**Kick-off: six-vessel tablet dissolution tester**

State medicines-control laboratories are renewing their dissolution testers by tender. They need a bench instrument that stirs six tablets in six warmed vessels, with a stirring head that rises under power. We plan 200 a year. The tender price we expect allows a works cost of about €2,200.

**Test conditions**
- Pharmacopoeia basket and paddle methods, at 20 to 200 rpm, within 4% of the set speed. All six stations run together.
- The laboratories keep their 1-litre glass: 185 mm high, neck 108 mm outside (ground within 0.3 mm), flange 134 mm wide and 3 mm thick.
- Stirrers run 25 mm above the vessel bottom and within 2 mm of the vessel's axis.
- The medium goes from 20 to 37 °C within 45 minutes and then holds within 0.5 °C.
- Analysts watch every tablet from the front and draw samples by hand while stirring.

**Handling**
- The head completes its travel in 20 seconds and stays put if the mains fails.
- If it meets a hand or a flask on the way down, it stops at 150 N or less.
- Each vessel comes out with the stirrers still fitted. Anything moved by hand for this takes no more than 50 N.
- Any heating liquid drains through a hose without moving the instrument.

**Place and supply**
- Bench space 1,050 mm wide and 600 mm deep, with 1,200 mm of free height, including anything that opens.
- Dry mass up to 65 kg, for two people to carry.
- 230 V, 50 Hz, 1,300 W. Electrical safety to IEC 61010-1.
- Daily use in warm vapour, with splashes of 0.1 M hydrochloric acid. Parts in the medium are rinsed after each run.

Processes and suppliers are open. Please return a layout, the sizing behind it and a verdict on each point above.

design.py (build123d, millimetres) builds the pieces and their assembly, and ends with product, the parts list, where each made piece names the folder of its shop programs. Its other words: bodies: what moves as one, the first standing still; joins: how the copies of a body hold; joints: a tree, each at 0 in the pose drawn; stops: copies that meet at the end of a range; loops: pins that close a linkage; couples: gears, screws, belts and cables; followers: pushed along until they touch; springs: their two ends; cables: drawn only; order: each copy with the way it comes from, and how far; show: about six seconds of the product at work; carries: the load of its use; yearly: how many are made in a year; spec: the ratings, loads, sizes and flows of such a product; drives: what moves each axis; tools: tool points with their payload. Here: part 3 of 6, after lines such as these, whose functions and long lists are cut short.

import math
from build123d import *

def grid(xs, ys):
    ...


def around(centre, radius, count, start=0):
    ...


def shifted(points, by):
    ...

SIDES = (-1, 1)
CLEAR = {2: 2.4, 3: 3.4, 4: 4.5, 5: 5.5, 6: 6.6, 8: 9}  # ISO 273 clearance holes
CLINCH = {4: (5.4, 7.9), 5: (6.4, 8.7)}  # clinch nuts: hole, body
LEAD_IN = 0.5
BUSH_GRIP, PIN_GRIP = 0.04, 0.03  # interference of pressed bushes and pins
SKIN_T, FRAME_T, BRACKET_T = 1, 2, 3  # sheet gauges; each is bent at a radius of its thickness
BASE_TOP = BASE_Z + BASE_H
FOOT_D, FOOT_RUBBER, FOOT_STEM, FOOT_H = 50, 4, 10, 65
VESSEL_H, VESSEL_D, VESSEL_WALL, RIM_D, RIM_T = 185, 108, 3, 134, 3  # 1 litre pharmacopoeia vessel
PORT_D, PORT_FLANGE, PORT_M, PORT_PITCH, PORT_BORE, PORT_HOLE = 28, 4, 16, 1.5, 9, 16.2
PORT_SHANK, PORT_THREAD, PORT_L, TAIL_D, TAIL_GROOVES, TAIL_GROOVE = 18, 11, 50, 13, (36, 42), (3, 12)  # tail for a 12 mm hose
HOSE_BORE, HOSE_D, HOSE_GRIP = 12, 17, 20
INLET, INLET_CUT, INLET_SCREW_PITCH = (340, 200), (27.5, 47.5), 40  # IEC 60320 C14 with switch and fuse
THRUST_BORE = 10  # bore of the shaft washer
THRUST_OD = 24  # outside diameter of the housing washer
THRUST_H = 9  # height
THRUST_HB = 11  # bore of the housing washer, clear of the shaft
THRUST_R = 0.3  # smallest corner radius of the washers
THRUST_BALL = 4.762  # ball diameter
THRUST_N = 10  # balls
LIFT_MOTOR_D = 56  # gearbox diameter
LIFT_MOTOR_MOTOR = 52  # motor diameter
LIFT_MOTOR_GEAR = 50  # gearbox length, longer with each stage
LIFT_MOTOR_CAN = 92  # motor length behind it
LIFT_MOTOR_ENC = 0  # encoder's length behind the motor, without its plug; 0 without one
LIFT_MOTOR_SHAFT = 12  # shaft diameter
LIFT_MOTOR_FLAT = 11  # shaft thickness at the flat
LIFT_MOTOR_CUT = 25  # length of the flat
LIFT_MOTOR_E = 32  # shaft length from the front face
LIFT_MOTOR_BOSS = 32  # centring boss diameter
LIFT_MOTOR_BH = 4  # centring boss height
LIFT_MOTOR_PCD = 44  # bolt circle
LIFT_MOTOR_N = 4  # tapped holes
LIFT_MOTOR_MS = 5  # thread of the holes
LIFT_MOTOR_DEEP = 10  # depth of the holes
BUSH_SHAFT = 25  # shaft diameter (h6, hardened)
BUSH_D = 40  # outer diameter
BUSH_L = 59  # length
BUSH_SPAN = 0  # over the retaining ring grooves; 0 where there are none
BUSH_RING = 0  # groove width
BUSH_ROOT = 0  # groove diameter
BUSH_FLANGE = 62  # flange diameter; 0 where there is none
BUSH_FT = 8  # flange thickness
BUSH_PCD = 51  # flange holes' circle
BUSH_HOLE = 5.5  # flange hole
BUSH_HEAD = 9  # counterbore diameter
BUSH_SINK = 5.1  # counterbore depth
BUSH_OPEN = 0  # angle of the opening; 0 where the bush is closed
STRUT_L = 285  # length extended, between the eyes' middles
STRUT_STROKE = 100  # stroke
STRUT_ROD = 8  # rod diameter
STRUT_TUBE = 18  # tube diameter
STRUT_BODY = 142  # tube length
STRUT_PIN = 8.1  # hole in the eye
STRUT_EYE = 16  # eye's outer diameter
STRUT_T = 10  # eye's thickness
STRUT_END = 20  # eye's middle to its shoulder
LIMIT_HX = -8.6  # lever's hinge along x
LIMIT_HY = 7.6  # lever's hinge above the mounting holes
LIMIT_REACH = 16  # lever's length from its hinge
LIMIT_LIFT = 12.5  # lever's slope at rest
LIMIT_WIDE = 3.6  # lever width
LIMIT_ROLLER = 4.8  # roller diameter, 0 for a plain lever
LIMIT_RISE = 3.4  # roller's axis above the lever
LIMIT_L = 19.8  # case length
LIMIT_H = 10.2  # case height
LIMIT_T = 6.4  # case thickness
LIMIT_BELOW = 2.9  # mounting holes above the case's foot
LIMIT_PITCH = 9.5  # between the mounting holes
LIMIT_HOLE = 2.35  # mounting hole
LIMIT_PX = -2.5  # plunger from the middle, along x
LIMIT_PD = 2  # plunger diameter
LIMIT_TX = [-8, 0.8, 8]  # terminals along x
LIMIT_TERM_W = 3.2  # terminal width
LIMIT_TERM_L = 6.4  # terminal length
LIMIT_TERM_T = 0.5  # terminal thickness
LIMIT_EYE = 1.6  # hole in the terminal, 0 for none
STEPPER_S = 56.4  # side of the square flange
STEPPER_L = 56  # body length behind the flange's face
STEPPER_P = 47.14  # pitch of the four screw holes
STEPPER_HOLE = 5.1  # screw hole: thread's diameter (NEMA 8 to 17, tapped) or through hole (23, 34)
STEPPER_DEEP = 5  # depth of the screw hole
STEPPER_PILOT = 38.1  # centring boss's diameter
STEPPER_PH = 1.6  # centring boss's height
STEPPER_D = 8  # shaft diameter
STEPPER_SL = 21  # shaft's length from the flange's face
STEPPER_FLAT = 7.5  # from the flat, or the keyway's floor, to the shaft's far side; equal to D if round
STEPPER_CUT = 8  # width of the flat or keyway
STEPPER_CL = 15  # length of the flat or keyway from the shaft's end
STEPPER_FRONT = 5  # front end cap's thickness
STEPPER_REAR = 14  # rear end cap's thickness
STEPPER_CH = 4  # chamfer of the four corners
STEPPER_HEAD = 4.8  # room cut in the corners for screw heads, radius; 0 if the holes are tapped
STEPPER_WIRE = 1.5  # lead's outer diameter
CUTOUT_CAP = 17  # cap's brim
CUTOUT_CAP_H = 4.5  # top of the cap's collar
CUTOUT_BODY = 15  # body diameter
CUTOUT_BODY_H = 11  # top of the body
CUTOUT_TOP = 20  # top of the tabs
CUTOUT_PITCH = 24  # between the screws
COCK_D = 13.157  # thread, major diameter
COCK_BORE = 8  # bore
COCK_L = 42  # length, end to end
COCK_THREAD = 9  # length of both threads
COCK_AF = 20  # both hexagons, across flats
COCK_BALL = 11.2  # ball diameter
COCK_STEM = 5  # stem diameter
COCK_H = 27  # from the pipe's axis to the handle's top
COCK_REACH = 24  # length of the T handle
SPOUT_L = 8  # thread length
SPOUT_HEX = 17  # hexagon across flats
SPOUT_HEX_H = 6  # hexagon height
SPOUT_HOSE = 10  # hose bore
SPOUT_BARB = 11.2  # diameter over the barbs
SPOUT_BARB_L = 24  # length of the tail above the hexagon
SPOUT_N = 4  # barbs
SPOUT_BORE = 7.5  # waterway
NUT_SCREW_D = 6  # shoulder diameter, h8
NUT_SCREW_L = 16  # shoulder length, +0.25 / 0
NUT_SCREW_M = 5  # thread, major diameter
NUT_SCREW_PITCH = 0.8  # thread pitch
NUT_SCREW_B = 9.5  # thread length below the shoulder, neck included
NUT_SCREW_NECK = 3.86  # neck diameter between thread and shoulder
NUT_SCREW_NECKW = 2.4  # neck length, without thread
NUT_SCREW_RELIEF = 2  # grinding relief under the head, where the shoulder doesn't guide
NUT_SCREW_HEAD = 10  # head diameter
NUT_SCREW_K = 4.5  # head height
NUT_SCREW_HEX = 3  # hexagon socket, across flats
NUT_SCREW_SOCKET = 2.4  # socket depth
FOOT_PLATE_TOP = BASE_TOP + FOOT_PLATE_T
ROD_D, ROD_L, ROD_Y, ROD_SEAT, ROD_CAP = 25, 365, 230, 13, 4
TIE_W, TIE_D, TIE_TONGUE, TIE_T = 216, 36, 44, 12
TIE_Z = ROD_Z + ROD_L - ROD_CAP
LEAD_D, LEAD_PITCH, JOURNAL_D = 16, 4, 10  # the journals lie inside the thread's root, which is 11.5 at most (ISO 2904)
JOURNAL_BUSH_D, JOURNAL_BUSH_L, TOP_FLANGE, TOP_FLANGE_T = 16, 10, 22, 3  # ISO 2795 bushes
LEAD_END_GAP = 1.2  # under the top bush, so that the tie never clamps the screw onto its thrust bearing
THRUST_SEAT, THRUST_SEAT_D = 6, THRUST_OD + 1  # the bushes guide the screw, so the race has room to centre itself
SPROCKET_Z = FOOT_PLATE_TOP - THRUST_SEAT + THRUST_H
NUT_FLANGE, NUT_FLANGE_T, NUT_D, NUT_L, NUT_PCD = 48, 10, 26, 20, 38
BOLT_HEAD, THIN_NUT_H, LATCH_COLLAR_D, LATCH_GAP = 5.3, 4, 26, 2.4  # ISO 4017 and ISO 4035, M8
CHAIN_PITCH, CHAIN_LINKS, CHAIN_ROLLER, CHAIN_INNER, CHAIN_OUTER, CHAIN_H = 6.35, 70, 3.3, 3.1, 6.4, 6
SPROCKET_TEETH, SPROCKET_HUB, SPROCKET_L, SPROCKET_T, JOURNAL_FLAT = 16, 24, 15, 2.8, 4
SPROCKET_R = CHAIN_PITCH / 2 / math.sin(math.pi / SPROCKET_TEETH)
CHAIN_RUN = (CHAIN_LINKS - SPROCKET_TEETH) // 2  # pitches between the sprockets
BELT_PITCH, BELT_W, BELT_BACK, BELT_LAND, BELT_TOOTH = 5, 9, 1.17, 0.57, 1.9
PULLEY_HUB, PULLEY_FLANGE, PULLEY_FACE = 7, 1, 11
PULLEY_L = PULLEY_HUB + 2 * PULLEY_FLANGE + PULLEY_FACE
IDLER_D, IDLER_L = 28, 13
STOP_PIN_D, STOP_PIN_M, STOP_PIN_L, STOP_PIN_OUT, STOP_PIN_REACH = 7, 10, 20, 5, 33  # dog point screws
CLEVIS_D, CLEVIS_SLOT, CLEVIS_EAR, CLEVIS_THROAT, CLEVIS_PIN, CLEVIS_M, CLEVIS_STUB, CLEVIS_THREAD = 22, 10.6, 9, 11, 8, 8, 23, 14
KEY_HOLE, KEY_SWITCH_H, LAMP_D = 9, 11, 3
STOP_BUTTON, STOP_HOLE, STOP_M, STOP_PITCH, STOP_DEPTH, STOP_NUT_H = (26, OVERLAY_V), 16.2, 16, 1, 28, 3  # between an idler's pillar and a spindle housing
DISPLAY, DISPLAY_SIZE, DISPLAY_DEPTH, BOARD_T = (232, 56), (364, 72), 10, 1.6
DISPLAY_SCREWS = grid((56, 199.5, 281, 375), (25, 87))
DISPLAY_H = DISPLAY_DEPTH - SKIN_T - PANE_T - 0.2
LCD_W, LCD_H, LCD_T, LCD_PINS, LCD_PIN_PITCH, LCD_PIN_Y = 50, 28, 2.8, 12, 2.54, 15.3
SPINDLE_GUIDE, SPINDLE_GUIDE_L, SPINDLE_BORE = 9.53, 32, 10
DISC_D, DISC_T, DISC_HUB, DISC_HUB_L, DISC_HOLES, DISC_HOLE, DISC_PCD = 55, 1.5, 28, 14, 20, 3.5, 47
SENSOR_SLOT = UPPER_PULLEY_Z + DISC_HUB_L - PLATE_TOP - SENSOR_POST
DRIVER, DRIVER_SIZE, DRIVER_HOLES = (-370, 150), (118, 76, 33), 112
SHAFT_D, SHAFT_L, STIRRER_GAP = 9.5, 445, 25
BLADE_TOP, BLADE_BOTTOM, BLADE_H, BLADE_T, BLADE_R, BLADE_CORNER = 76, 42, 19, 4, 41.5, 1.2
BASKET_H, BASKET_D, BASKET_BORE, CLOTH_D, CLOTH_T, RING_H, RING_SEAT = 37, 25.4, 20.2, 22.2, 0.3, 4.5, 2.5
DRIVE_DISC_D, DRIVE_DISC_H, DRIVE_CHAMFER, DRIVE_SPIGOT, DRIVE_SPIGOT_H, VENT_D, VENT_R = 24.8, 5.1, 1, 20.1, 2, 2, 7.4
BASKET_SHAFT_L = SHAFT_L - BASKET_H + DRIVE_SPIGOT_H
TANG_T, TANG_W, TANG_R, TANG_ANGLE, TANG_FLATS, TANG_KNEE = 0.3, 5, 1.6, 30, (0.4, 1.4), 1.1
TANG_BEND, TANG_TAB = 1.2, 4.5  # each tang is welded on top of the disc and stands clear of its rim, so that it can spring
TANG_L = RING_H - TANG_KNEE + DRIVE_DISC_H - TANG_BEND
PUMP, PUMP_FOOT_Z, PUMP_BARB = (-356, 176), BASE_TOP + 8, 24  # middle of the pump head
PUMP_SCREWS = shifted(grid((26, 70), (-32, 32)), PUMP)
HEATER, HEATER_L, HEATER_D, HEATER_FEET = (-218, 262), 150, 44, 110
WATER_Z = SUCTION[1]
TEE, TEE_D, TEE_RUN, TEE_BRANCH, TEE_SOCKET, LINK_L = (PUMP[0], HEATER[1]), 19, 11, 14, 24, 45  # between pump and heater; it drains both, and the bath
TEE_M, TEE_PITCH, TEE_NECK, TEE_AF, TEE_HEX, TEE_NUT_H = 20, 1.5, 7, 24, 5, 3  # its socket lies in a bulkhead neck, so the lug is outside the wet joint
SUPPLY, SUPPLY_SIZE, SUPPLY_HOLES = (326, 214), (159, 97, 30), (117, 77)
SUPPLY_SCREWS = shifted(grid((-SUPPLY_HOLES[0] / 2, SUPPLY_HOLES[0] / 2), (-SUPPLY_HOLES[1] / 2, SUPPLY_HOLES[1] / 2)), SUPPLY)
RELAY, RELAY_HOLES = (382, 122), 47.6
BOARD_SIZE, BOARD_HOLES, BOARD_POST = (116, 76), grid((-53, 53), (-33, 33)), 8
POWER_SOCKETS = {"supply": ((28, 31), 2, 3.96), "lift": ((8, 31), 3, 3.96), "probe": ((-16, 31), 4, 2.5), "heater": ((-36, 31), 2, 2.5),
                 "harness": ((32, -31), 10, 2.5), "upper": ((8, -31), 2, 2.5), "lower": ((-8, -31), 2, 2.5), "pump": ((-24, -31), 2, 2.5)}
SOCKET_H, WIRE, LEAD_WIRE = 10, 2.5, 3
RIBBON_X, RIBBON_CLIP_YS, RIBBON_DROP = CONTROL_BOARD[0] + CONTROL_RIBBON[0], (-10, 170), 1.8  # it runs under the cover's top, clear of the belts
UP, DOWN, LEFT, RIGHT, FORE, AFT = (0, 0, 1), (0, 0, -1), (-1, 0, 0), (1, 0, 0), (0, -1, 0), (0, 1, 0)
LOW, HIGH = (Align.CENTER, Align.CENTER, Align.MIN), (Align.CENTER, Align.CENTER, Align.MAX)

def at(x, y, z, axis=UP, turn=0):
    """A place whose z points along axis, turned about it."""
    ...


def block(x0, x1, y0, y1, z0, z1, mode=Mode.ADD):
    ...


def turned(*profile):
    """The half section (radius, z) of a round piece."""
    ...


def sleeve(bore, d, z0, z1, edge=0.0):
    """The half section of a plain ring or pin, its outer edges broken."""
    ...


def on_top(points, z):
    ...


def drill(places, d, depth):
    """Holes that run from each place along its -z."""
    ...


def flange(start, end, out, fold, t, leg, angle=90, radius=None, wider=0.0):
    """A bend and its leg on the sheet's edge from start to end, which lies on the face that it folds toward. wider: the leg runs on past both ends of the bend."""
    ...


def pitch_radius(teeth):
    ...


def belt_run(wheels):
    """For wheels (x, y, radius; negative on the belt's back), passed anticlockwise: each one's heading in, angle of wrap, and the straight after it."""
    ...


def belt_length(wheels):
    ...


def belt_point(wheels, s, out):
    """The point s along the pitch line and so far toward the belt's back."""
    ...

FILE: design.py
# ---------------------------------------------------------------- stirrers

def make_paddle_shaft():
    r = SHAFT_D / 2
    with BuildPart() as shaft:
        revolve(turned((0, 0), (r, 0), (r, SHAFT_L - 1), (r - 1, SHAFT_L), (0, SHAFT_L)), Axis.Z)
        block(-SHAFT_D, SHAFT_D, -BLADE_T / 2, BLADE_T / 2, 0, BLADE_H, Mode.SUBTRACT)
    return shaft.part


def make_paddle_blade():
    with BuildPart() as blade:
        with BuildSketch() as outline:
            with BuildLine():
                Line((-BLADE_BOTTOM / 2, 0), (BLADE_BOTTOM / 2, 0))
                RadiusArc((BLADE_BOTTOM / 2, 0), (BLADE_TOP / 2, BLADE_H), -BLADE_R)
                Line((BLADE_TOP / 2, BLADE_H), (-BLADE_TOP / 2, BLADE_H))
                RadiusArc((-BLADE_TOP / 2, BLADE_H), (-BLADE_BOTTOM / 2, 0), -BLADE_R)
            make_face()
            fillet(outline.vertices().group_by(Axis.Y)[-1], BLADE_CORNER)
        extrude(amount=BLADE_T / 2, both=True)
    return blade.part


def make_basket_shaft():
    r = SHAFT_D / 2
    with BuildPart() as shaft:
        revolve(turned((0, 0), (r, 0), (r, BASKET_SHAFT_L - 1), (r - 1, BASKET_SHAFT_L), (0, BASKET_SHAFT_L)), Axis.Z)
    return shaft.part


def make_drive_disc():
    """The basket's rim seats against z = 0."""
    r, spigot, bore = DRIVE_DISC_D / 2, DRIVE_SPIGOT / 2, SPINDLE_GUIDE / 2
    with BuildPart() as disc:
        revolve(turned((bore, -DRIVE_SPIGOT_H), (spigot - LEAD_IN, -DRIVE_SPIGOT_H), (spigot, LEAD_IN - DRIVE_SPIGOT_H), (spigot, 0), (r, 0),
                       (r, DRIVE_DISC_H - DRIVE_CHAMFER), (r - DRIVE_CHAMFER, DRIVE_DISC_H), (bore, DRIVE_DISC_H)), Axis.Z)
        drill([at(VENT_R, 0, DRIVE_DISC_H)], VENT_D, DRIVE_DISC_H + DRIVE_SPIGOT_H)
    return disc.part


def make_basket_ring():
    r, bore, recess = BASKET_D / 2, BASKET_BORE / 2, CLOTH_D / 2 + 0.025
    with BuildPart() as ring:
        revolve(turned((bore, 0), (r - LEAD_IN, 0), (r, LEAD_IN), (r, RING_H - 0.3), (r - 0.3, RING_H), (recess, RING_H), (recess, RING_H - RING_SEAT), (bore, RING_H - RING_SEAT)), Axis.Z)
    return ring.part


def make_basket_clip():
    """A spring tang that lies against x = 0; its knee, which begins at z = 0, catches under the basket's rim and is drawn 0.2 into it."""
    t, y, a = TANG_T, TANG_W / 2, math.radians(TANG_ANGLE)
    inward, outward = Vector(-math.sin(a), 0, -math.cos(a)), Vector(math.cos(a), 0, -math.sin(a))
    knee = Vector(-TANG_R, 0, 0) + outward * (TANG_R + t) + inward * TANG_FLATS[0]
    with BuildPart() as clip:
        block(0, t, -y, y, 0, TANG_L)
        add(flange((0, -y, TANG_L), (0, y, TANG_L), UP, LEFT, t, TANG_TAB, radius=TANG_BEND))
        add(flange((0, -y, 0), (0, y, 0), DOWN, LEFT, t, TANG_FLATS[0], TANG_ANGLE, TANG_R))
        add(flange(knee - Vector(0, y, 0), knee + Vector(0, y, 0), inward, outward, t, TANG_FLATS[1], 2 * TANG_ANGLE, TANG_R))
    return clip.part


# ---------------------------------------------------------------- boards

def circuit_board(size, holes, pins=()):
    with BuildPart() as board:
        with BuildSketch():
            RectangleRounded(*size, 2)
        extrude(amount=BOARD_T)
        drill(on_top(holes, BOARD_T), 3.2, BOARD_T)
        if pins:
            drill(on_top(pins, BOARD_T), 1.7, BOARD_T)
    return board.part


def on_display(points):
    return shifted(points, (-DISPLAY[0], -DISPLAY[1]))


def make_display_board():
    return circuit_board(DISPLAY_SIZE, on_display(DISPLAY_SCREWS))


def make_control_board():
    return circuit_board(BOARD_SIZE, BOARD_HOLES)


def make_power_board():
    return circuit_board(BOARD_SIZE, BOARD_HOLES, [(x + (k - (ways - 1) / 2) * pitch, y) for (x, y), ways, pitch in (POWER_SOCKETS["supply"], POWER_SOCKETS["lift"]) for k in range(ways)])


# ---------------------------------------------------------------- standard parts

CAP_HEAD = {2: (3.8, 2, 1.5), 3: (5.5, 3, 2.5), 4: (7, 4, 3), 5: (8.5, 5, 4), 6: (10, 6, 5), 8: (13, 8, 6)}  # ISO 4762: head, height, key
BUTTON_HEAD = {3: (5.7, 1.65, 2), 4: (7.6, 2.2, 2.5), 5: (9.5, 2.75, 3)}  # ISO 7380
SUNK_HEAD = {3: (6.72, 2), 5: (11.2, 3), 6: (13.44, 4), 8: (17.92, 5)}  # ISO 10642: head, key
LOCK_NUT = {4: (7, 3.2, 5), 6: (10, 5.2, 7), 8: (13, 6.8, 9.2)}  # ISO 10511: across flats, hexagon, over the nylon ring
SET_SCREW_L = 6  # ISO 4026 M4


def hexagon(af, z0, z1, mode=Mode.ADD):
    extrude(Pos(0, 0, z0) * Face(Wire.make_polygon(around((0, 0), af / math.sqrt(3), 6))), amount=z1 - z0, dir=UP, mode=mode)


def disc(d, z0, z1, x=0.0, y=0.0, mode=Mode.ADD):
    with Locations((x, y, z0)):
        Cylinder(d / 2, z1 - z0, align=LOW, mode=mode)


def make_round(*profile):
    with BuildPart() as part:
        revolve(turned(*profile), Axis.Z)
    return part.part


def make_ring(bore, d, length, edge=0.0):
    with BuildPart() as ring:
        revolve(sleeve(bore, d, 0, length, edge), Axis.Z)
    return ring.part


def make_cap_screw(m, length):
    head, height, key = CAP_HEAD[m]
    with BuildPart() as screw:
        disc(m, -length, 0)
        disc(head, 0, height)
        hexagon(key, height / 2, height, Mode.SUBTRACT)
    return screw.part


def make_button_screw(m, length):
    head, height, key = BUTTON_HEAD[m]
    with BuildPart() as screw:
        revolve(turned((0, -length), (m / 2, -length), (m / 2, 0), (head / 2, 0), (head / 2, 0.15 * height), (0.42 * head, 0.55 * height), (0.62 * key, height), (0, height)), Axis.Z)
        hexagon(key, 0.35 * height, height, Mode.SUBTRACT)
    return screw.part


def make_sunk_screw(m, length):
    head, key = SUNK_HEAD[m]
    with BuildPart() as screw:
        revolve(turned((0, -length), (m / 2, -length), (m / 2, (m - head) / 2), (head / 2, 0), (0, 0)), Axis.Z)
        hexagon(key, -0.4 * m, 0, Mode.SUBTRACT)
    return screw.part


def make_set_screw():
    with BuildPart() as screw:
        revolve(turned((0, -SET_SCREW_L), (1.5, -SET_SCREW_L), (2, 0.5 - SET_SCREW_L), (2, 0), (0, 0)), Axis.Z)
        hexagon(2, -2, 0, Mode.SUBTRACT)
    return screw.part

def make_stop_pin():
    """The shoulder of its dog is z = 0."""
    m, top = STOP_PIN_M / 2, STOP_PIN_L - STOP_PIN_OUT
    with BuildPart() as screw:
        revolve(turned((0, -STOP_PIN_OUT), (STOP_PIN_D / 2, -STOP_PIN_OUT), (STOP_PIN_D / 2, 0), (m - 1, 0), (m, 1), (m, top - 1), (m - 1, top), (0, top)), Axis.Z)
        hexagon(5, top - 6, top, Mode.SUBTRACT)
    return screw.part


def make_o_ring(bore, cord):
    with BuildPart() as ring:
        Torus((bore + cord) / 2, cord / 2)
    return ring.part


def make_hex_bolt(length):
    with BuildPart() as bolt:
        disc(8, -length, 0)
        hexagon(13, 0, BOLT_HEAD)
    return bolt.part


def make_nut(m, af, height):
    with BuildPart() as nut:
        hexagon(af, 0, height)
        disc(m, 0, height, mode=Mode.SUBTRACT)
    return nut.part


def make_lock_nut(m):
    af, height, top = LOCK_NUT[m]
    with BuildPart() as nut:
        hexagon(af, 0, height)
        revolve(turned((0, height), (0.47 * af, height), (0.4 * af, top), (0, top)), Axis.Z)
        disc(m, 0, top, mode=Mode.SUBTRACT)
    return nut.part


def make_dome_nut():
    with BuildPart() as nut:
        hexagon(5.5, 0, 2.4)
        disc(5.2, 2.4, 3.4)
        with Locations((0, 0, 3.4)):
            Sphere(2.6, arc_size1=0, align=None)
        disc(3, 0, 3.6, mode=Mode.SUBTRACT)
    return nut.part


def make_flanged_bush(shaft, d, length, flange_d, flange_t):
    """The underside of its flange is z = 0."""
    bore, r, rim = shaft / 2 + 0.015, (d + BUSH_GRIP) / 2, flange_d / 2
    return make_round((bore, flange_t - length), (r, flange_t - length), (r, 0), (rim, 0), (rim, flange_t), (bore, flange_t))


def make_ribbon_clip():
    with BuildPart() as clip:
        Box(32, 12, 2 * RIBBON_DROP, align=LOW)
        block(-14, 16, -6, 6, 1, 2 * RIBBON_DROP - 1, Mode.SUBTRACT)
    return clip.part


def make_clinch_nut(m):
    shank, body = (d / 2 for d in CLINCH[m])
    return make_round((m / 2, -0.9), (shank, -0.9), (shank, 0), (body, 0), (body, 2), (m / 2, 2))


def make_shoulder_screw(d, length, m, thread, head, height, key):
    with BuildPart() as screw:
        revolve(turned((0, -length - thread), (m / 2, -length - thread), (m / 2, -length), (d / 2, -length), (d / 2, 0), (head / 2, 0), (head / 2, height - 0.5), (head / 2 - 0.5, height), (0, height)), Axis.Z)
        hexagon(key, 0.4 * height, height, Mode.SUBTRACT)
    return screw.part


def make_standoff(m, af, length):
    """Hexagon, male to female; its stud is 6 long."""
    with BuildPart() as standoff:
        hexagon(af, 0, length)
        disc(m, -6, 0)
        disc(m, length - 2 * m, length, mode=Mode.SUBTRACT)
    return standoff.part


def make_circlip(bore, d, t, gap):
    with BuildPart() as clip:
        revolve(sleeve(bore, d, 0, t), Axis.Z)
        block(-gap / 2, gap / 2, -d, 0, 0, t, Mode.SUBTRACT)
    return clip.part


def make_grommet(hole, bore):
    """Its flange lies on the sheet's face at z = 0; its tapered lip is pushed through the hole."""
    r, rim, lip = hole / 2, hole / 2 + 2, hole / 2 + 0.7
    return make_round((bore / 2, -2), (rim - 1, -2), (rim, -1), (rim, 0), (r, 0), (r, SKIN_T), (lip, SKIN_T), (r - 0.5, SKIN_T + 2), (bore / 2, SKIN_T + 2))


def make_p_clip(d, reach, width, hole):
    """Its screw is at the origin; the loop lies along y at x = reach."""
    r = d / 2 + 1.5
    with BuildPart() as clip:
        block(-width / 2, reach, -width / 2, width / 2, 0, 1.5)
        with Locations(at(reach, 0, r + 0.2, AFT)):
            Cylinder(r, width)
            Cylinder(d / 2, width, mode=Mode.SUBTRACT)
        disc(hole, 0, 1.5, mode=Mode.SUBTRACT)
    return clip.part


def make_foot():
    r = FOOT_D / 2
    with BuildPart() as foot:
        revolve(turned((0, FOOT_RUBBER), (r - 1, FOOT_RUBBER), (r, 5), (r, 8), (r - 1, 9), (r, 10), (r, 12), (r - 2, 14.5), (r - 9, 17.5), (8, 19), (FOOT_STEM / 2, 19), (FOOT_STEM / 2, FOOT_H), (0, FOOT_H)), Axis.Z)
        hexagon(14, 19, 25)
    return foot.part


def make_vessel():
    """The underside of its rim is z = 0."""
    r, centre = VESSEL_D / 2, RIM_T - VESSEL_H + VESSEL_D / 2
    inner = r - VESSEL_WALL
    with BuildPart() as vessel:
        with BuildSketch(Plane.XZ) as wall:
            with BuildLine():
                CenterArc((0, centre), r, -90, 90)
                Polyline((r, centre), (r, 0), (RIM_D / 2, 0), (RIM_D / 2, RIM_T), (inner, RIM_T), (inner, centre))
                CenterArc((0, centre), inner, -90, 90)
                Line((0, centre - inner), (0, centre - r))
            make_face()
            fillet(wall.vertices().group_by(Axis.Y)[-1].sort_by(Axis.X)[0], RIM_T)
            fillet(wall.vertices().group_by(Axis.X)[-1], 1)
        revolve(axis=Axis.Z)
    return vessel.part


def make_cloth():
    """A cup of 40 mesh wire cloth; its weave is drawn coarser"""
    r, height, wires, hoops, wire = CLOTH_D / 2, BASKET_H - 2 * (RING_H - RING_SEAT), 24, 10, 1.3
    step = (height - 2 * RING_SEAT + wire) / hoops
    with BuildPart() as cloth:
        revolve(turned((0, 0), (r, 0), (r, height), (r - CLOTH_T, height), (r - CLOTH_T, CLOTH_T), (0, CLOTH_T)), Axis.Z)
        with Locations(*[Rot(0, 0, 360 * (k + row % 2 / 2) / wires) * Pos(r, 0, RING_SEAT + row * step + 0.05) for k in range(wires) for row in range(hoops)]):
            Box(2, step - wire, step - wire - 0.1, align=LOW, mode=Mode.SUBTRACT)
        with GridLocations(step, step, 5, 5):
            Box(step - wire, step - wire, 2, mode=Mode.SUBTRACT)
    return cloth.part


def make_pulley(teeth, bore, hub):
    """Hub down on z = 0; the set screw and a groove lie along x."""
    r, z = pitch_radius(teeth) - BELT_LAND, PULLEY_HUB + PULLEY_FLANGE
    with BuildPart() as pulley:
        disc(hub, 0, PULLEY_HUB)
        for low in (PULLEY_HUB, z + PULLEY_FACE):
            disc(2 * round(r + 2.5), low, low + PULLEY_FLANGE)
        with BuildSketch(Plane.XY.offset(z)):
            Circle(r)
            with PolarLocations(r, teeth):
                SlotOverall(2 * (BELT_TOOTH + 0.26), 3.2, mode=Mode.SUBTRACT)
        extrude(amount=PULLEY_FACE)
        disc(bore, 0, PULLEY_L, mode=Mode.SUBTRACT)
        drill([at(hub / 2, 0, PULLEY_HUB / 2, RIGHT)], 4, hub / 2)
    return pulley.part


def make_idler(d):
    """A flanged wheel on its own bearings; the toothed one is drawn to the roots of its grooves"""
    r, rim, low, top = d / 2, IDLER_D / 2 + 2.5, 0.5, IDLER_L - 0.5
    return make_round((4.52, low), (rim, low), (rim, low + 1), (r, low + 1), (r, top - 1), (rim, top - 1), (rim, top), (4.52, top))


def make_belt(wheels):
    teeth, run = round(belt_length(wheels) / BELT_PITCH), belt_run(wheels)
    tooth = ((-1.45, 0), (-0.7, BELT_TOOTH), (0.7, BELT_TOOTH), (1.45, 0))
    inside = [belt_point(wheels, k * BELT_PITCH + along, -BELT_LAND - depth) for k in range(teeth) for along, depth in tooth]
    edges, s = [], 0
    for wheel, (_, wrap, straight) in zip(wheels, run):
        arc = abs(wheel[2]) * wrap
        a, b, c, d = (belt_point(wheels, s + k, BELT_BACK) for k in (0, arc / 2, arc, arc + straight))
        edges += [Edge.make_three_point_arc(a, b, c), Edge.make_line(c, d)]
        s += arc + straight
    with BuildPart() as belt:
        extrude(Face(Wire(edges), [Wire.make_polygon(inside)]), amount=BELT_W, dir=UP)
    return belt.part


def make_sprocket(bore):
    """Hub down on z = 0; the set screw and a tooth gap lie along x."""
    with BuildPart() as sprocket:
        disc(SPROCKET_HUB, 0, SPROCKET_L)
        with BuildSketch(Plane.XY.offset(SPROCKET_L - SPROCKET_T)):
            Circle(SPROCKET_R + 1.5)
            with PolarLocations(SPROCKET_R, SPROCKET_TEETH):
                Circle(CHAIN_ROLLER / 2 + 0.02, mode=Mode.SUBTRACT)
                Polygon((-0.7, -1.5), (2, -2.8), (2, 2.8), (-0.7, 1.5), align=None, mode=Mode.SUBTRACT)
        extrude(amount=SPROCKET_T)
        disc(bore, 0, SPROCKET_L, mode=Mode.SUBTRACT)
        drill([at(SPROCKET_HUB / 2, 0, PULLEY_HUB / 2, RIGHT)], 4, SPROCKET_HUB / 2)
    return sprocket.part


def make_chain():
    """A connecting link closes it in place; its side plates are drawn as two bands"""
    span, half = CHAIN_RUN * CHAIN_PITCH, SPROCKET_TEETH // 2 + 1
    rollers = (around((0, 0), SPROCKET_R, SPROCKET_TEETH, 90)[:half] + around((span, 0), SPROCKET_R, SPROCKET_TEETH, -90)[:half]
               + grid([k * CHAIN_PITCH for k in range(1, CHAIN_RUN)], (-SPROCKET_R, SPROCKET_R)))
    with BuildPart() as chain:
        with BuildSketch(Plane.XY.offset(CHAIN_INNER / 2), Plane.XY.offset(-CHAIN_OUTER / 2)):
            with Locations((span / 2, 0)):
                SlotCenterToCenter(span, 2 * SPROCKET_R + CHAIN_H)
                SlotCenterToCenter(span, 2 * SPROCKET_R - CHAIN_H, mode=Mode.SUBTRACT)
        extrude(amount=(CHAIN_OUTER - CHAIN_INNER) / 2)
        with Locations(*rollers):
            Cylinder(CHAIN_ROLLER / 2, CHAIN_INNER)
    return chain.part


def make_guide_rod():
    with BuildPart() as rod:
        revolve(sleeve(0, ROD_D - 0.01, 0, ROD_L, 1), Axis.Z)
        drill([at(0, 0, ROD_L), at(0, 0, 0, DOWN)], 8, 20)
    return rod.part


LEAD_Z = FOOT_PLATE_TOP - THRUST_SEAT - JOURNAL_BUSH_L
LEAD_THREAD = (SPROCKET_Z + SPROCKET_L - LEAD_Z, TIE_Z - TOP_FLANGE_T - LEAD_END_GAP - LEAD_Z)


def make_lead_screw():
    journal, r, (z0, z1), top = JOURNAL_D / 2 - 0.015, LEAD_D / 2, LEAD_THREAD, TIE_Z + TIE_T - 1 - LEAD_Z
    with BuildPart() as screw:
        revolve(turned((0, 0), (journal - 1, 0), (journal, 1), (journal, z0), (r, z0), (r, z1), (journal, z1), (journal, top - 1), (journal - 1, top), (0, top)), Axis.Z)
        block(-r, -JOURNAL_FLAT, -r, r, SPROCKET_Z - LEAD_Z, SPROCKET_Z - LEAD_Z + PULLEY_HUB, Mode.SUBTRACT)  # flat for the set screw
    return screw.part


NUT_HOLES = around((0, 0), NUT_PCD / 2, 4)


def make_lead_nut():
    with BuildPart() as nut:
        disc(NUT_FLANGE, -NUT_FLANGE_T, 0)
        disc(NUT_D, 0, NUT_L)
        disc(LEAD_D, -NUT_FLANGE_T, NUT_L, mode=Mode.SUBTRACT)
        drill(on_top(NUT_HOLES, 0), NUT_SCREW_M, NUT_FLANGE_T)
    return nut.part


def make_nut_screw():
    down = (Align.CENTER, Align.CENTER, Align.MAX)
    with BuildPart() as screw:
        with Locations((0, 0, NUT_SCREW_L + NUT_SCREW_K)):
            Cylinder(NUT_SCREW_HEAD / 2, NUT_SCREW_K, align=down)
        chamfer(screw.edges().group_by(Axis.Z)[-1], 0.04 * NUT_SCREW_HEAD)
        with BuildSketch(Plane.XY.offset(NUT_SCREW_L + NUT_SCREW_K)):
            RegularPolygon(NUT_SCREW_HEX / 2, 6, major_radius=False)
        extrude(amount=-NUT_SCREW_SOCKET, mode=Mode.SUBTRACT)
        with Locations((0, 0, NUT_SCREW_L)):
            Cylinder(0.47 * NUT_SCREW_D, NUT_SCREW_RELIEF, align=down)
        with Locations((0, 0, NUT_SCREW_L - NUT_SCREW_RELIEF)):
            Cylinder(NUT_SCREW_D / 2, NUT_SCREW_L - NUT_SCREW_RELIEF, align=down)  # the ground shoulder
        chamfer(screw.edges().group_by(Axis.Z)[0], 0.03 * NUT_SCREW_D)
        Cylinder(NUT_SCREW_NECK / 2, NUT_SCREW_NECKW, align=down)
        with Locations((0, 0, -NUT_SCREW_NECKW)):
            Cylinder(NUT_SCREW_M / 2, NUT_SCREW_B - NUT_SCREW_NECKW, align=down)  # the thread, at its major diameter
        chamfer(screw.edges().group_by(Axis.Z)[0], 0.6 * NUT_SCREW_PITCH)
    return screw.part


def make_strut_pin():
    """Its head bears on z = 0; the groove takes a DIN 6799 clip, size 6."""
    r, z = CLEVIS_PIN / 2 - 0.025, -CLEVIS_D - 0.2
    return make_round((0, z - 3), (r - 0.5, z - 3), (r, z - 2.5), (r, z - 0.75), (3, z - 0.75), (3, z), (r, z), (r, 0), (6, 0), (6, 2.5), (0, 2.5))


def barb(place, length):
    """A hose tail that runs from the place along its z, open into what it stands on."""
    with Locations(place * Pos(0, 0, -6)):
        Cylinder(HOSE_BORE / 2 + 0.3, length + 6, align=LOW)
    drill([place * Pos(0, 0, length)], PORT_BORE, length + 12)


PUMP_HEAD = (52, 28)


def make_pump():
    """The middle of its head is the origin; it draws at -x and delivers at +y."""
    (d, length), foot = PUMP_HEAD, PUMP_FOOT_Z - WATER_Z
    with BuildPart() as pump:
        with Locations(at(0, 0, 0, RIGHT)):
            Cylinder(d / 2, length)
        with Locations(at(length / 2, 0, 0, RIGHT)):
            Cylinder(23, 70, align=LOW)
        block(18, 78, -39, 39, foot, foot + 2)
        block(18, 78, -16, 16, foot, 0)
        barb(at(-length / 2, 0, 0, LEFT), PUMP_BARB)
        barb(at(0, d / 2, 0, AFT), PUMP_BARB)
        with Locations(at(0, 0, 0, RIGHT)):
            Cylinder(d / 2 - 4, length - 8, mode=Mode.SUBTRACT)
        drill(on_top(shifted(PUMP_SCREWS, (-PUMP[0], -PUMP[1])), foot + 2), CLEAR[4], 2)
    return pump.part


HEATER_SADDLE, HEATER_CUTOUT_X, HEATER_TABS = 27, 40, (-48, -36, -24)


def make_heater():
    foot = BASE_TOP - WATER_Z
    with BuildPart() as heater:
        with Locations(at(0, 0, 0, RIGHT)):
            Cylinder(HEATER_D / 2, HEATER_L)
        for s in SIDES:
            block(s * HEATER_FEET / 2 - 8, s * HEATER_FEET / 2 + 8, -14, 14, foot, 0)
            barb(at(s * HEATER_L / 2, 0, 0, (s, 0, 0)), PUMP_BARB)
        block(HEATER_CUTOUT_X - 18, HEATER_CUTOUT_X + 18, -10, 10, 0, HEATER_SADDLE)
        block(HEATER_TABS[0] - 8, HEATER_TABS[-1] + 8, -10, 10, 0, HEATER_SADDLE + 4)
        for x in HEATER_TABS:
            block(x - 0.4, x + 0.4, -3.15, 3.15, HEATER_SADDLE, HEATER_SADDLE + 12)
        with Locations(at(0, 0, 0, RIGHT)):
            Cylinder(HEATER_D / 2 - 2, HEATER_L - 4, mode=Mode.SUBTRACT)
        drill([at(s * HEATER_FEET / 2, 0, foot, DOWN) for s in SIDES], 5, 8)
        drill([at(HEATER_CUTOUT_X + s * CUTOUT_PITCH / 2, 0, HEATER_SADDLE) for s in SIDES], 3, 6)
    return heater.part


def make_hose(corners, radius):
    with BuildPart() as hose:
        with BuildLine() as path:
            FilletPolyline(*corners, radius=radius)
        with BuildSketch(Plane(corners[0], z_dir=Vector(corners[1]) - Vector(corners[0]))):
            Circle(HOSE_D / 2)
            Circle(HOSE_BORE / 2, mode=Mode.SUBTRACT)
        sweep(path=path.wire())
    return hose.part


def make_hose_clip():
    r, band = HOSE_D / 2 - 0.15, 0.6
    with BuildPart() as clip:
        with BuildSketch():
            for grow, mode in ((band, Mode.ADD), (0, Mode.SUBTRACT)):
                Circle(r + grow, mode=mode)
                with Locations((0, r)):
                    Rectangle(3 + 2 * grow, 7 + 2 * grow, mode=mode)  # the ear, pinched shut
        extrude(amount=3.5, both=True)
    return clip.part


def make_port_clip():
    """Its worm lies along x, with the head toward +x."""
    r, band, worm = HOSE_D / 2 - 0.15, 0.6, 14
    with BuildPart() as clip:
        revolve(sleeve(2 * r, 2 * (r + band), -4.5, 4.5), Axis.Z)
        with Locations(at(0, r + 4, 0, RIGHT)):
            Cylinder(3.8, worm)
        with BuildSketch(Plane((worm / 2, r + 4, 0), AFT, RIGHT)):
            RegularPolygon(3.5, 6, major_radius=False)
        extrude(amount=4)
    return clip.part


def make_drain_tee():
    """Its run lies along z, with the socket at the top; the branch points along x."""
    with BuildPart() as fitting:
        disc(TEE_D, -TEE_RUN, TEE_SOCKET)
        disc(TEE_M, TEE_SOCKET - TEE_NECK, TEE_SOCKET)
        hexagon(TEE_AF, TEE_SOCKET - TEE_NECK - TEE_HEX, TEE_SOCKET - TEE_NECK)
        with Locations(at(0, 0, 0, RIGHT)):
            Cylinder(HOSE_D / 2, TEE_BRANCH, align=LOW)
        barb(at(0, 0, -TEE_RUN, DOWN), HOSE_GRIP)
        barb(at(TEE_BRANCH, 0, 0, RIGHT), HOSE_GRIP)
        drill([at(0, 0, TEE_SOCKET)], PORT_BORE, TEE_SOCKET + TEE_RUN)
        drill([at(0, 0, TEE_SOCKET)], COCK_D, COCK_THREAD)
    return fitting.part


def make_drain_valve():
    """The ball's centre is the origin, and the male end points along -x."""
    with BuildPart() as body:
        with BuildSketch(Plane.YZ.offset(COCK_THREAD - COCK_L / 2)):
            Circle(COCK_AF / 2 - 0.5)
        extrude(amount=COCK_L - COCK_THREAD - 1)
        for x, length in ((COCK_L / 2, -COCK_THREAD - 2), (COCK_THREAD - COCK_L / 2, 5)):
            with BuildSketch(Plane.YZ.offset(x)):
                RegularPolygon(COCK_AF / 2, 6, major_radius=False)
            extrude(amount=length)
        with BuildSketch(Plane.YZ.offset(-COCK_L / 2)):
            Circle(COCK_D / 2)
        extrude(amount=COCK_THREAD + 1)
        chamfer(body.edges().group_by(Axis.X)[0], 0.06 * COCK_D)
        disc(COCK_STEM + 5, 0, 0.62 * COCK_H)  # the stem's neck
        drill([at(COCK_L / 2, 0, 0, RIGHT)], COCK_BORE, COCK_L)
        drill([at(COCK_L / 2, 0, 0, RIGHT)], COCK_D, COCK_THREAD)
        Sphere(COCK_BALL / 2 + 0.15, mode=Mode.SUBTRACT)
        disc(COCK_STEM + 0.2, 0, COCK_H, mode=Mode.SUBTRACT)
    return body.part


def make_drain_handle():
    """With its stem and ball; the ball's bore lies along the handle."""
    low = 0.62 * COCK_H + 0.3
    with BuildPart() as handle:
        Sphere(COCK_BALL / 2)
        disc(COCK_STEM, 0, low + 1)
        drill([at(COCK_L / 2, 0, 0, RIGHT)], COCK_BORE, COCK_L)
        with BuildSketch(Plane.XY.offset(low)):
            Circle(COCK_STEM / 2 + 2.5)
            SlotOverall(COCK_REACH, 5.5)
        extrude(amount=COCK_H - low)
        fillet(handle.faces().sort_by(Axis.Z)[-1].edges(), 0.8)
    return handle.part


def make_drain_spout():
    neck = 0.2 * SPOUT_BARB_L
    pitch = (SPOUT_BARB_L - neck) / SPOUT_N
    with BuildPart() as spout:
        disc(COCK_D, -SPOUT_L, 0)
        hexagon(SPOUT_HEX, 0, SPOUT_HEX_H)
        disc(SPOUT_HOSE, SPOUT_HEX_H, SPOUT_HEX_H + neck)
        with Locations(*[(0, 0, SPOUT_HEX_H + neck + k * pitch) for k in range(SPOUT_N)]):
            Cone(SPOUT_BARB / 2, SPOUT_HOSE / 2 - 0.1, pitch, align=LOW)
        disc(SPOUT_BORE, -SPOUT_L, SPOUT_HEX_H + SPOUT_BARB_L, mode=Mode.SUBTRACT)
    return spout.part


PROBE_L = 26


def make_probe():
    r, m = PORT_D / 2, PORT_M / 2
    return make_round((0, -PORT_FLANGE - 8), (2.5, -PORT_FLANGE - 8), (3, -PORT_FLANGE), (r - 1, -PORT_FLANGE), (r, 1 - PORT_FLANGE), (r, 0), (m, 0), (m, PORT_SHANK - 1.5), (5, PORT_SHANK), (5, PROBE_L), (0, PROBE_L))


SUPPLY_TERMINALS = dict(zip(("live", "neutral", "earth", "minus", "minus 2", "plus 2", "plus"), [(SUPPLY_SIZE[0] / 2 - 8, (3 - k) * 9.5, 17) for k in range(7)]))


def make_supply():
    length, width, height = SUPPLY_SIZE
    with BuildPart() as supply:
        Box(length, width, height, align=LOW)
        block(length / 2 - 17, length / 2, -width / 2 + 1, width / 2, 15, height, Mode.SUBTRACT)
        for x, y, z in SUPPLY_TERMINALS.values():
            disc(6.5, 15, z, x, y)
        with Locations((-10, 0, height)):
            with GridLocations(9, 0, 13, 1):
                Box(4, width - 24, 1, align=HIGH, mode=Mode.SUBTRACT)
        drill([at(x - SUPPLY[0], y - SUPPLY[1], 0, DOWN) for x, y in SUPPLY_SCREWS], 3, 4)
    return supply.part


RELAY_TERMINALS = [(x, y, 20) for x, y in grid((-22, 22), (-12.7, 12.7))]


def make_relay():
    with BuildPart() as relay:
        Box(60, 45, 18, align=LOW)
        block(-15, 15, -22.5, 22.5, 18, 23)
        for s in SIDES:
            block(s * 19, s * 30, -5, 5, 3, 23, Mode.SUBTRACT)
        for x, y, z in RELAY_TERMINALS:
            disc(8, 18, z, x, y)
        drill([at(s * RELAY_HOLES / 2, 0, 3) for s in SIDES], CLEAR[4], 3)
    return relay.part


INLET_TABS = dict(live=(-7, 16, -32), neutral=(7, 16, -32), earth=(0, -12, -32))


def make_inlet():
    width, height = INLET_CUT
    with BuildPart() as inlet:
        with BuildSketch():
            RectangleRounded(31, 51.5, 2)
            SlotOverall(50, 12)
        extrude(amount=3)
        with BuildSketch():
            RectangleRounded(width - 0.3, height - 0.3, 1.5)
        extrude(amount=-24)
        block(-12, 12, -21.5, -5.5, -14, 3, Mode.SUBTRACT)
        for x, y in ((-7, -15), (0, -11), (7, -15)):
            block(x - 1, x + 1, y - 2, y + 2, -14, 0)
        block(-10, 10, 7, 21, 3, 6)  # rocker
        block(-11, 11, -3.5, 4, 3, 4)  # fuse drawer
        for x, y, z in INLET_TABS.values():
            block(x - 2.4, x + 2.4, y - 0.4, y + 0.4, z, -24)
        drill([at(s * INLET_SCREW_PITCH / 2, 0, 3) for s in SIDES], CLEAR[3], 3)
    return inlet.part


def make_driver():
    length, width, height = DRIVER_SIZE
    with BuildPart() as driver:
        Box(length, width, 3, align=LOW)
        block(7 - length / 2, length / 2 - 7, 10 - width / 2, width / 2, 3, height)
        block(12 - length / 2, length / 2 - 12, -width / 2, 10 - width / 2, 10, 26)  # plug-in terminals
        with Locations((0, 12, height)):
            with GridLocations(8, 0, 12, 1):
                Box(4, 40, 8, align=HIGH, mode=Mode.SUBTRACT)
        drill([at(s * DRIVER_HOLES / 2, 0, 3) for s in SIDES], CLEAR[3], 3)
    return driver.part


def make_speed_sensor():
    """Its screw is at the origin and its fork opens toward -y."""
    with BuildPart() as sensor:
        block(-5, 5, -17, 5, 0, 2)
        block(-5, 5, -17, -4.5, 2, 16)
        block(-5, 5, -17, -7.5, SENSOR_SLOT - 1.5, SENSOR_SLOT + DISC_T + 1.5, Mode.SUBTRACT)
        disc(CLEAR[4], 0, 2, mode=Mode.SUBTRACT)
    return sensor.part


def make_socket(ways, pitch, width=5.8):
    """A keyed header with its plug in."""
    half = ((ways - 1) * pitch + 4.9) / 2
    with BuildPart() as socket:
        block(-half, half, -width / 2, width / 2, 0, 7)
        block(0.7 - half, half - 0.7, 0.8 - width / 2, width / 2 - 0.8, 7, SOCKET_H)
    return socket.part


def make_key_switch():
    """Body and button in one, without the legs"""
    with BuildPart() as switch:
        Box(6, 6, 3.5, align=LOW)
        disc(3.5, 3.5, KEY_SWITCH_H)
    return switch.part


def make_stop_button():
    """Its collar lies on the key film at z = 0; head and body in one"""
    m = STOP_M / 2
    return make_round((0, -STOP_DEPTH), (m - 1, -STOP_DEPTH), (m - 1, -13), (m, -12), (m, 0), (10, 0), (10, 8), (14.5, 10), (14.5, 17), (12, 20), (0, 20))


def make_lamp():
    return make_round((0, 0), (2.3, 0), (2.3, 2.5), (1.45, 2.5), (1.45, DISPLAY_H - 0.7), (0.8, DISPLAY_H), (0, DISPLAY_H))


def make_lcd():
    """It stands on its pins."""
    top = DISPLAY_H
    with BuildPart() as lcd:
        block(-LCD_W / 2, LCD_W / 2, -LCD_H / 2, LCD_H / 2, top - LCD_T, top)
        for k in range(LCD_PINS):
            x = (k - (LCD_PINS - 1) / 2) * LCD_PIN_PITCH
            block(x - 0.3, x + 0.3, -LCD_PIN_Y - 0.2, -LCD_PIN_Y + 0.2, 0, top - 2)
            block(x - 0.6, x + 0.6, -LCD_PIN_Y - 0.2, 1 - LCD_H / 2, top - 2.4, top - 1.4)
    return lcd.part


def thrust_helper(bore, outside):
    with BuildPart() as washer:
        Cylinder(outside / 2, (THRUST_H - 0.55 * THRUST_BALL) / 2, align=(Align.CENTER, Align.CENTER, Align.MIN))
        Cylinder(bore / 2, THRUST_H, mode=Mode.SUBTRACT)
        fillet(washer.edges().filter_by(GeomType.CIRCLE).group_by(Axis.Z)[0], THRUST_R)
        with Locations((0, 0, THRUST_H / 2 + 0.02 * THRUST_BALL - 0.02)):
            Torus((THRUST_BORE + THRUST_OD) / 4, 0.52 * THRUST_BALL, mode=Mode.SUBTRACT)  # the groove that the balls run in
    return washer.part


def strut_eye(x, way):
    with BuildPart() as eye:  # a flat eye at x, its neck pointing along way
        Cylinder(STRUT_EYE / 2, STRUT_T)
        with Locations((way * (STRUT_END - 3) / 2, 0, 0)):
            Box(STRUT_END - 3, 0.8 * STRUT_EYE, STRUT_T)
        with Locations(Location((way * (STRUT_END - 1.5), 0, 0), (0, 90, 0))):
            Cylinder(0.45 * STRUT_EYE, 3)  # the round shoulder
        Cylinder(STRUT_PIN / 2, STRUT_T, mode=Mode.SUBTRACT)
    return eye.part.moved(Location((x, 0, 0)))


def make_strut_tube():
    with BuildPart() as tube:
        with Locations(Location((STRUT_END, 0, 0), (0, 90, 0))):
            Cylinder(STRUT_TUBE / 2, STRUT_BODY, align=(Align.CENTER, Align.CENTER, Align.MIN))
        fillet(tube.faces().sort_by(Axis.X)[0].edges(), 0.2 * STRUT_TUBE)
        fillet(tube.faces().sort_by(Axis.X)[-1].edges(), 0.1 * STRUT_TUBE)
        with Locations(Location((STRUT_END + STRUT_BODY - 0.6 * STRUT_TUBE, 0, 0), (0, 90, 0))):
            Torus(STRUT_TUBE / 2 + 0.6, 1.2, mode=Mode.SUBTRACT)  # the groove rolled in to hold the rod's guide
        with Locations(Location((STRUT_END + STRUT_BODY, 0, 0), (0, 90, 0))):
            Cylinder(STRUT_ROD / 2 + 0.05, STRUT_BODY - 6, align=HIGH, mode=Mode.SUBTRACT)  # guide, seal and piston as one bore
        add(strut_eye(0, 1))
    return tube.part


def make_strut_rod():
    with BuildPart() as rod:
        with Locations(Location((STRUT_L - STRUT_END, 0, 0), (0, 90, 0))):
            Cylinder(STRUT_ROD / 2, STRUT_L - 2 * STRUT_END - 8 - STRUT_STROKE, align=(Align.CENTER, Align.CENTER, Align.MAX))  # its inner end stops short of the tube's end when pushed in
        add(strut_eye(STRUT_L, -1))
    return rod.part


def make_thrust_housing_washer():
    return thrust_helper(THRUST_HB, THRUST_OD)


def make_thrust_balls():
    with BuildPart() as balls:
        Cylinder((THRUST_BORE + THRUST_OD) / 4 + 0.58 * THRUST_BALL, 0.35 * THRUST_BALL)  # the cage
        Cylinder((THRUST_BORE + THRUST_OD) / 4 - 0.58 * THRUST_BALL, THRUST_H, mode=Mode.SUBTRACT)
        with PolarLocations((THRUST_BORE + THRUST_OD) / 4, THRUST_N):
            Sphere(THRUST_BALL / 2)
    return Pos(0, 0, THRUST_H / 2) * balls.part


def make_thrust_shaft_washer():
    return Location((0, 0, THRUST_H), (180, 0, 0)) * thrust_helper(THRUST_BORE, THRUST_OD - 0.2)


def make_lift_motor_gearbox():
    with BuildPart() as box:
        with Locations((0, 0, -LIFT_MOTOR_GEAR / 2)):
            Cylinder(LIFT_MOTOR_D / 2, LIFT_MOTOR_GEAR)
        chamfer(box.edges(), 0.4)
        with BuildSketch(Plane.XY.offset(-LIFT_MOTOR_DEEP - 1), Plane.XY.offset(2 - LIFT_MOTOR_GEAR)):
            Circle(LIFT_MOTOR_D / 2)
            Circle(LIFT_MOTOR_D / 2 - 0.4, mode=Mode.SUBTRACT)
        extrude(amount=0.5, mode=Mode.SUBTRACT)  # joints of front cover, ring gear and motor flange
        with Locations((0, 0, LIFT_MOTOR_BH / 2)):
            Cylinder(LIFT_MOTOR_BOSS / 2, LIFT_MOTOR_BH)
        with PolarLocations(LIFT_MOTOR_PCD / 2, LIFT_MOTOR_N, 45):
            Cylinder(LIFT_MOTOR_MS / 2, 2 * LIFT_MOTOR_DEEP, mode=Mode.SUBTRACT)
        Cylinder(LIFT_MOTOR_SHAFT / 2 + 0.1, 2 * LIFT_MOTOR_DEEP, mode=Mode.SUBTRACT)
    return box.part


def make_lift_motor_motor():
    end = -LIFT_MOTOR_GEAR - LIFT_MOTOR_CAN
    with BuildPart() as motor:
        with Locations((0, 0, end + LIFT_MOTOR_CAN / 2)):
            Cylinder(LIFT_MOTOR_MOTOR / 2, LIFT_MOTOR_CAN)
        fillet(motor.edges().group_by(Axis.Z)[0], LIFT_MOTOR_MOTOR * 0.03)
        with Locations((0, 0, end + LIFT_MOTOR_CAN * 0.45)):
            Cylinder(LIFT_MOTOR_MOTOR / 2 + 0.08, LIFT_MOTOR_CAN * 0.6)  # flux ring rolled round the can
        if LIFT_MOTOR_ENC:
            with Locations((0, 0, end - LIFT_MOTOR_ENC / 2)):
                Cylinder(LIFT_MOTOR_MOTOR * 0.45, LIFT_MOTOR_ENC)  # encoder under its cap
            with Locations((0, -LIFT_MOTOR_MOTOR * 0.2, end - LIFT_MOTOR_ENC - 2)):
                Box(15, 5, 5)  # six-way plug
            with Locations((0, -LIFT_MOTOR_MOTOR * 0.2, end - LIFT_MOTOR_ENC - 3)):
                Box(13, 3.6, 4, mode=Mode.SUBTRACT)
        else:
            with Locations((0, 0, end - 1)):
                Cylinder(LIFT_MOTOR_MOTOR * 0.16, 2)  # rear bearing
            with Locations((LIFT_MOTOR_MOTOR * 0.33, 0, end - 2.5), (-LIFT_MOTOR_MOTOR * 0.33, 0, end - 2.5)):
                Box(0.5, LIFT_MOTOR_MOTOR * 0.09, 7)  # terminals
    return motor.part


def make_lift_motor_shaft():
    with BuildPart() as shaft:
        with Locations((0, 0, (LIFT_MOTOR_E - LIFT_MOTOR_DEEP) / 2)):
            Cylinder(LIFT_MOTOR_SHAFT / 2, LIFT_MOTOR_E + LIFT_MOTOR_DEEP)
        chamfer(shaft.edges().group_by(Axis.Z)[-1], 0.4)
        with Locations((LIFT_MOTOR_FLAT, 0, LIFT_MOTOR_E - LIFT_MOTOR_CUT / 2)):
            Box(LIFT_MOTOR_SHAFT, LIFT_MOTOR_SHAFT, LIFT_MOTOR_CUT, mode=Mode.SUBTRACT)  # the flat
    return shaft.part


def make_bush_bush():
    low = (Align.CENTER, Align.CENTER, Align.MIN)
    with BuildPart() as bush:
        Cylinder(BUSH_D / 2, BUSH_L, align=low)
        chamfer(bush.edges().filter_by(GeomType.CIRCLE), BUSH_D * 0.02)
        if BUSH_SPAN:  # grooves for retaining rings
            with Locations((0, 0, BUSH_L / 2 - BUSH_SPAN / 2), (0, 0, BUSH_L / 2 + BUSH_SPAN / 2 - BUSH_RING)):
                Cylinder(BUSH_D, BUSH_RING, align=low, mode=Mode.SUBTRACT)
                Cylinder(BUSH_ROOT / 2, BUSH_RING, align=low)
        if BUSH_FLANGE:
            Cylinder(BUSH_FLANGE / 2, BUSH_FT, align=low)
            with Locations(Plane.XY.rotated((180, 0, 0))):
                with PolarLocations(BUSH_PCD / 2, 4, 45):
                    CounterBoreHole(BUSH_HOLE / 2, BUSH_HEAD / 2, BUSH_SINK, BUSH_FT)
        with Locations((0, 0, 0), (0, 0, BUSH_L - BUSH_D * 0.03)):  # the end seals lie a little inside the sleeve
            Cylinder(BUSH_D * 0.3 + BUSH_SHAFT * 0.2, BUSH_D * 0.03, align=low, mode=Mode.SUBTRACT)
        Cylinder(BUSH_SHAFT / 2 + 0.02, BUSH_L, align=low, mode=Mode.SUBTRACT)
        if BUSH_OPEN:  # a wedge cut away for the shaft's supports
            with BuildSketch():
                Polygon((0, 0), (-BUSH_D * math.tan(math.radians(BUSH_OPEN / 2)), -BUSH_D), (BUSH_D * math.tan(math.radians(BUSH_OPEN / 2)), -BUSH_D), align=None)
            extrude(amount=BUSH_L, mode=Mode.SUBTRACT)
    return bush.part.moved(Location((0, 0, -BUSH_FT)))  # the flange's seat comes to z = 0

def make_limit_case():
    top = LIMIT_H - LIMIT_BELOW
    with BuildPart() as case:
        with Locations((0, top - LIMIT_H / 2, LIMIT_T / 2)):
            Box(LIMIT_L, LIMIT_H, LIMIT_T)
        chamfer(case.edges().filter_by(Axis.Z), 0.4)
        with Locations((-LIMIT_PITCH / 2, 0, LIMIT_T / 2), (LIMIT_PITCH / 2, 0, LIMIT_T / 2)):
            Cylinder(LIMIT_HOLE / 2, LIMIT_T, mode=Mode.SUBTRACT)
        with Locations((LIMIT_PX, top - 1.4, LIMIT_T / 2)):
            Box(LIMIT_PD + 0.9, 2.8, LIMIT_PD + 0.1, mode=Mode.SUBTRACT)  # the plunger's guide
        with Locations((LIMIT_HX, LIMIT_HY, LIMIT_T / 2)):
            Cylinder(0.65, LIMIT_WIDE + 0.2, mode=Mode.SUBTRACT)  # groove for the lever's hinge
        with BuildSketch(Plane.XY.offset(LIMIT_T - 1.2)):
            with Locations((0, top - LIMIT_H / 2)):
                Rectangle(LIMIT_L, LIMIT_H)
                Rectangle(LIMIT_L - 0.4, LIMIT_H - 0.4, mode=Mode.SUBTRACT)
        extrude(amount=0.15, mode=Mode.SUBTRACT)  # joint of case and cover
    return case.part


def make_limit_lever():
    under = (LIMIT_PX - LIMIT_HX) * math.tan(math.radians(LIMIT_LIFT)) + LIMIT_HY  # the lever's height over the plunger
    foot = LIMIT_H - LIMIT_BELOW - 1
    with BuildPart() as lever:
        with Locations(Location((LIMIT_HX, LIMIT_HY, LIMIT_T / 2), (0, 0, LIMIT_LIFT))):
            Cylinder(0.6, LIMIT_WIDE)  # rolled end, the hinge
            with Locations((LIMIT_REACH / 2, 0, 0)):
                Box(LIMIT_REACH, 0.3, LIMIT_WIDE)
            if LIMIT_ROLLER:
                with Locations((LIMIT_REACH, LIMIT_RISE / 2 + 0.3, LIMIT_WIDE / 2 - 0.15), (LIMIT_REACH, LIMIT_RISE / 2 + 0.3, 0.15 - LIMIT_WIDE / 2)):
                    Box(2, LIMIT_RISE + 0.9, 0.3)  # ears
                with Locations((LIMIT_REACH, LIMIT_RISE, 0)):
                    Cylinder(LIMIT_ROLLER / 2, LIMIT_WIDE - 0.6)
                    Cylinder(0.6, LIMIT_WIDE + 0.4)
        with Locations(Location((LIMIT_PX, (under - 0.1 + foot) / 2, LIMIT_T / 2), (90, 0, 0))):
            Cylinder(LIMIT_PD / 2, under - 0.1 - foot)  # the plunger, which follows the lever
    return lever.part


def make_limit_terminals():
    with BuildPart() as tabs:
        with Locations(*[(x, -LIMIT_BELOW - LIMIT_TERM_L / 2, LIMIT_T / 2) for x in LIMIT_TX]):
            Box(LIMIT_TERM_T, LIMIT_TERM_L, LIMIT_TERM_W)
        if LIMIT_EYE:
            with Locations(*[Location((x, -LIMIT_BELOW - LIMIT_TERM_L + 2.2, LIMIT_T / 2), (0, 90, 0)) for x in LIMIT_TX]):
                Cylinder(LIMIT_EYE / 2, 2, mode=Mode.SUBTRACT)
    return tabs.part


def stepper_helper(top, tall):
    """A length of the body behind the flange, with room for the screw heads."""
    with BuildPart() as block:
        with Locations((0, 0, top - tall / 2)):
            Box(STEPPER_S, STEPPER_S, tall)
        chamfer(block.edges().filter_by(Axis.Z), STEPPER_CH)
        if STEPPER_HEAD:
            for a in (45, 135, 225, 315):
                with Locations(Location((0, 0, 0), (0, 0, a)) * Location((STEPPER_P * 0.7071, 0, top - tall / 2))):
                    Cylinder(STEPPER_HEAD, tall, mode=Mode.SUBTRACT)
                    Box(STEPPER_S, 2 * STEPPER_HEAD, tall, align=(Align.MIN, Align.CENTER, Align.CENTER), mode=Mode.SUBTRACT)
    return block.part


def make_stepper_caps():
    with BuildPart() as caps:
        with Locations((0, 0, -STEPPER_FRONT / 2)):
            Box(STEPPER_S, STEPPER_S, STEPPER_FRONT)
        chamfer(caps.edges().filter_by(Axis.Z), STEPPER_CH)
        with Locations((0, 0, STEPPER_PH / 2)):
            Cylinder(STEPPER_PILOT / 2, STEPPER_PH)
        with Locations((0, 0, STEPPER_PH)):
            Hole(STEPPER_D / 2 + 0.1, STEPPER_PH + STEPPER_FRONT - 1)
            CounterBoreHole(STEPPER_D / 2 + 0.1, STEPPER_D * 0.9, 0.6, STEPPER_PH + 1)  # shallow recess in front of the bearing
        with Locations(*[(x, y, 0) for x in (-STEPPER_P / 2, STEPPER_P / 2) for y in (-STEPPER_P / 2, STEPPER_P / 2)]):
            Hole(STEPPER_HOLE / 2, STEPPER_DEEP)
        add(stepper_helper(STEPPER_REAR - STEPPER_L, STEPPER_REAR))
        with Locations((0, -STEPPER_S / 2, STEPPER_REAR * 0.6 - STEPPER_L)):
            Box(4 * STEPPER_WIRE + 1.5, 4, STEPPER_WIRE + 1.5, mode=Mode.SUBTRACT)  # where the leads come out
        if not STEPPER_HEAD:
            with Locations(*[(x, y, -STEPPER_L + 0.6) for x in (-STEPPER_P / 2, STEPPER_P / 2) for y in (-STEPPER_P / 2, STEPPER_P / 2)]):
                Cylinder((STEPPER_S - STEPPER_P) / 4, 1.2, mode=Mode.SUBTRACT)  # the case screws' heads lie in these
    return caps.part


def make_stepper_stator():
    return stepper_helper(-STEPPER_FRONT, STEPPER_L - STEPPER_FRONT - STEPPER_REAR)


def make_stepper_shaft():
    low = 1.2 - STEPPER_FRONT
    with BuildPart() as shaft:
        with Locations((0, 0, (STEPPER_SL + low) / 2)):
            Cylinder(STEPPER_D / 2, STEPPER_SL - low)
        chamfer(shaft.edges().group_by(Axis.Z)[-1], 0.06 * STEPPER_D)
        if STEPPER_FLAT < STEPPER_D:
            with Locations((0, STEPPER_FLAT - STEPPER_D / 2, STEPPER_SL - STEPPER_CL / 2)):
                Box(STEPPER_CUT, STEPPER_D, STEPPER_CL, align=(Align.CENTER, Align.MIN, Align.CENTER), mode=Mode.SUBTRACT)
    return shaft.part


def make_stepper_leads():
    with BuildPart() as leads:  # the first 12 mm of about 300
        with Locations(*[Location((k * STEPPER_WIRE * 1.05, -STEPPER_S / 2 - 5, STEPPER_REAR * 0.6 - STEPPER_L), (90, 0, 0)) for k in (-1.5, -0.5, 0.5, 1.5)]):
            Cylinder(STEPPER_WIRE / 2, 14)
    return leads.part


def make_cutout_body():
    with BuildPart() as body:
        with Locations((0, 0, 0.6)):
            Cylinder(CUTOUT_BODY / 2 - 0.5, CUTOUT_BODY_H - 0.6, align=(Align.CENTER, Align.CENTER, Align.MIN))
        with Locations((0, 0, CUTOUT_CAP_H)):
            Cylinder(CUTOUT_BODY / 2, CUTOUT_BODY_H - CUTOUT_CAP_H, align=(Align.CENTER, Align.CENTER, Align.MIN))
        fillet(body.edges().group_by(Axis.Z)[-1], 0.4)
        with Locations((0, 0, CUTOUT_BODY_H)):
            Box(1.6, CUTOUT_BODY - 2, 3, align=(Align.CENTER, Align.CENTER, Align.CENTER))  # the rib between the tabs
        disc(3.5, CUTOUT_BODY_H, CUTOUT_TOP - 3)  # the reset button
    return body.part


def make_cutout_cap():
    with BuildPart() as cap:
        Cylinder(CUTOUT_CAP / 2, 1.5, align=(Align.CENTER, Align.CENTER, Align.MIN))
        fillet(cap.edges().group_by(Axis.Z)[0], 0.5)
        Cylinder(CUTOUT_BODY / 2 - 0.1, CUTOUT_CAP_H, align=(Align.CENTER, Align.CENTER, Align.MIN))  # the collar, crimped on the body
        with Locations((0, 0, 0.6)):
            Cylinder(CUTOUT_BODY / 2 - 0.5, CUTOUT_CAP_H, align=(Align.CENTER, Align.CENTER, Align.MIN), mode=Mode.SUBTRACT)
    return cap.part
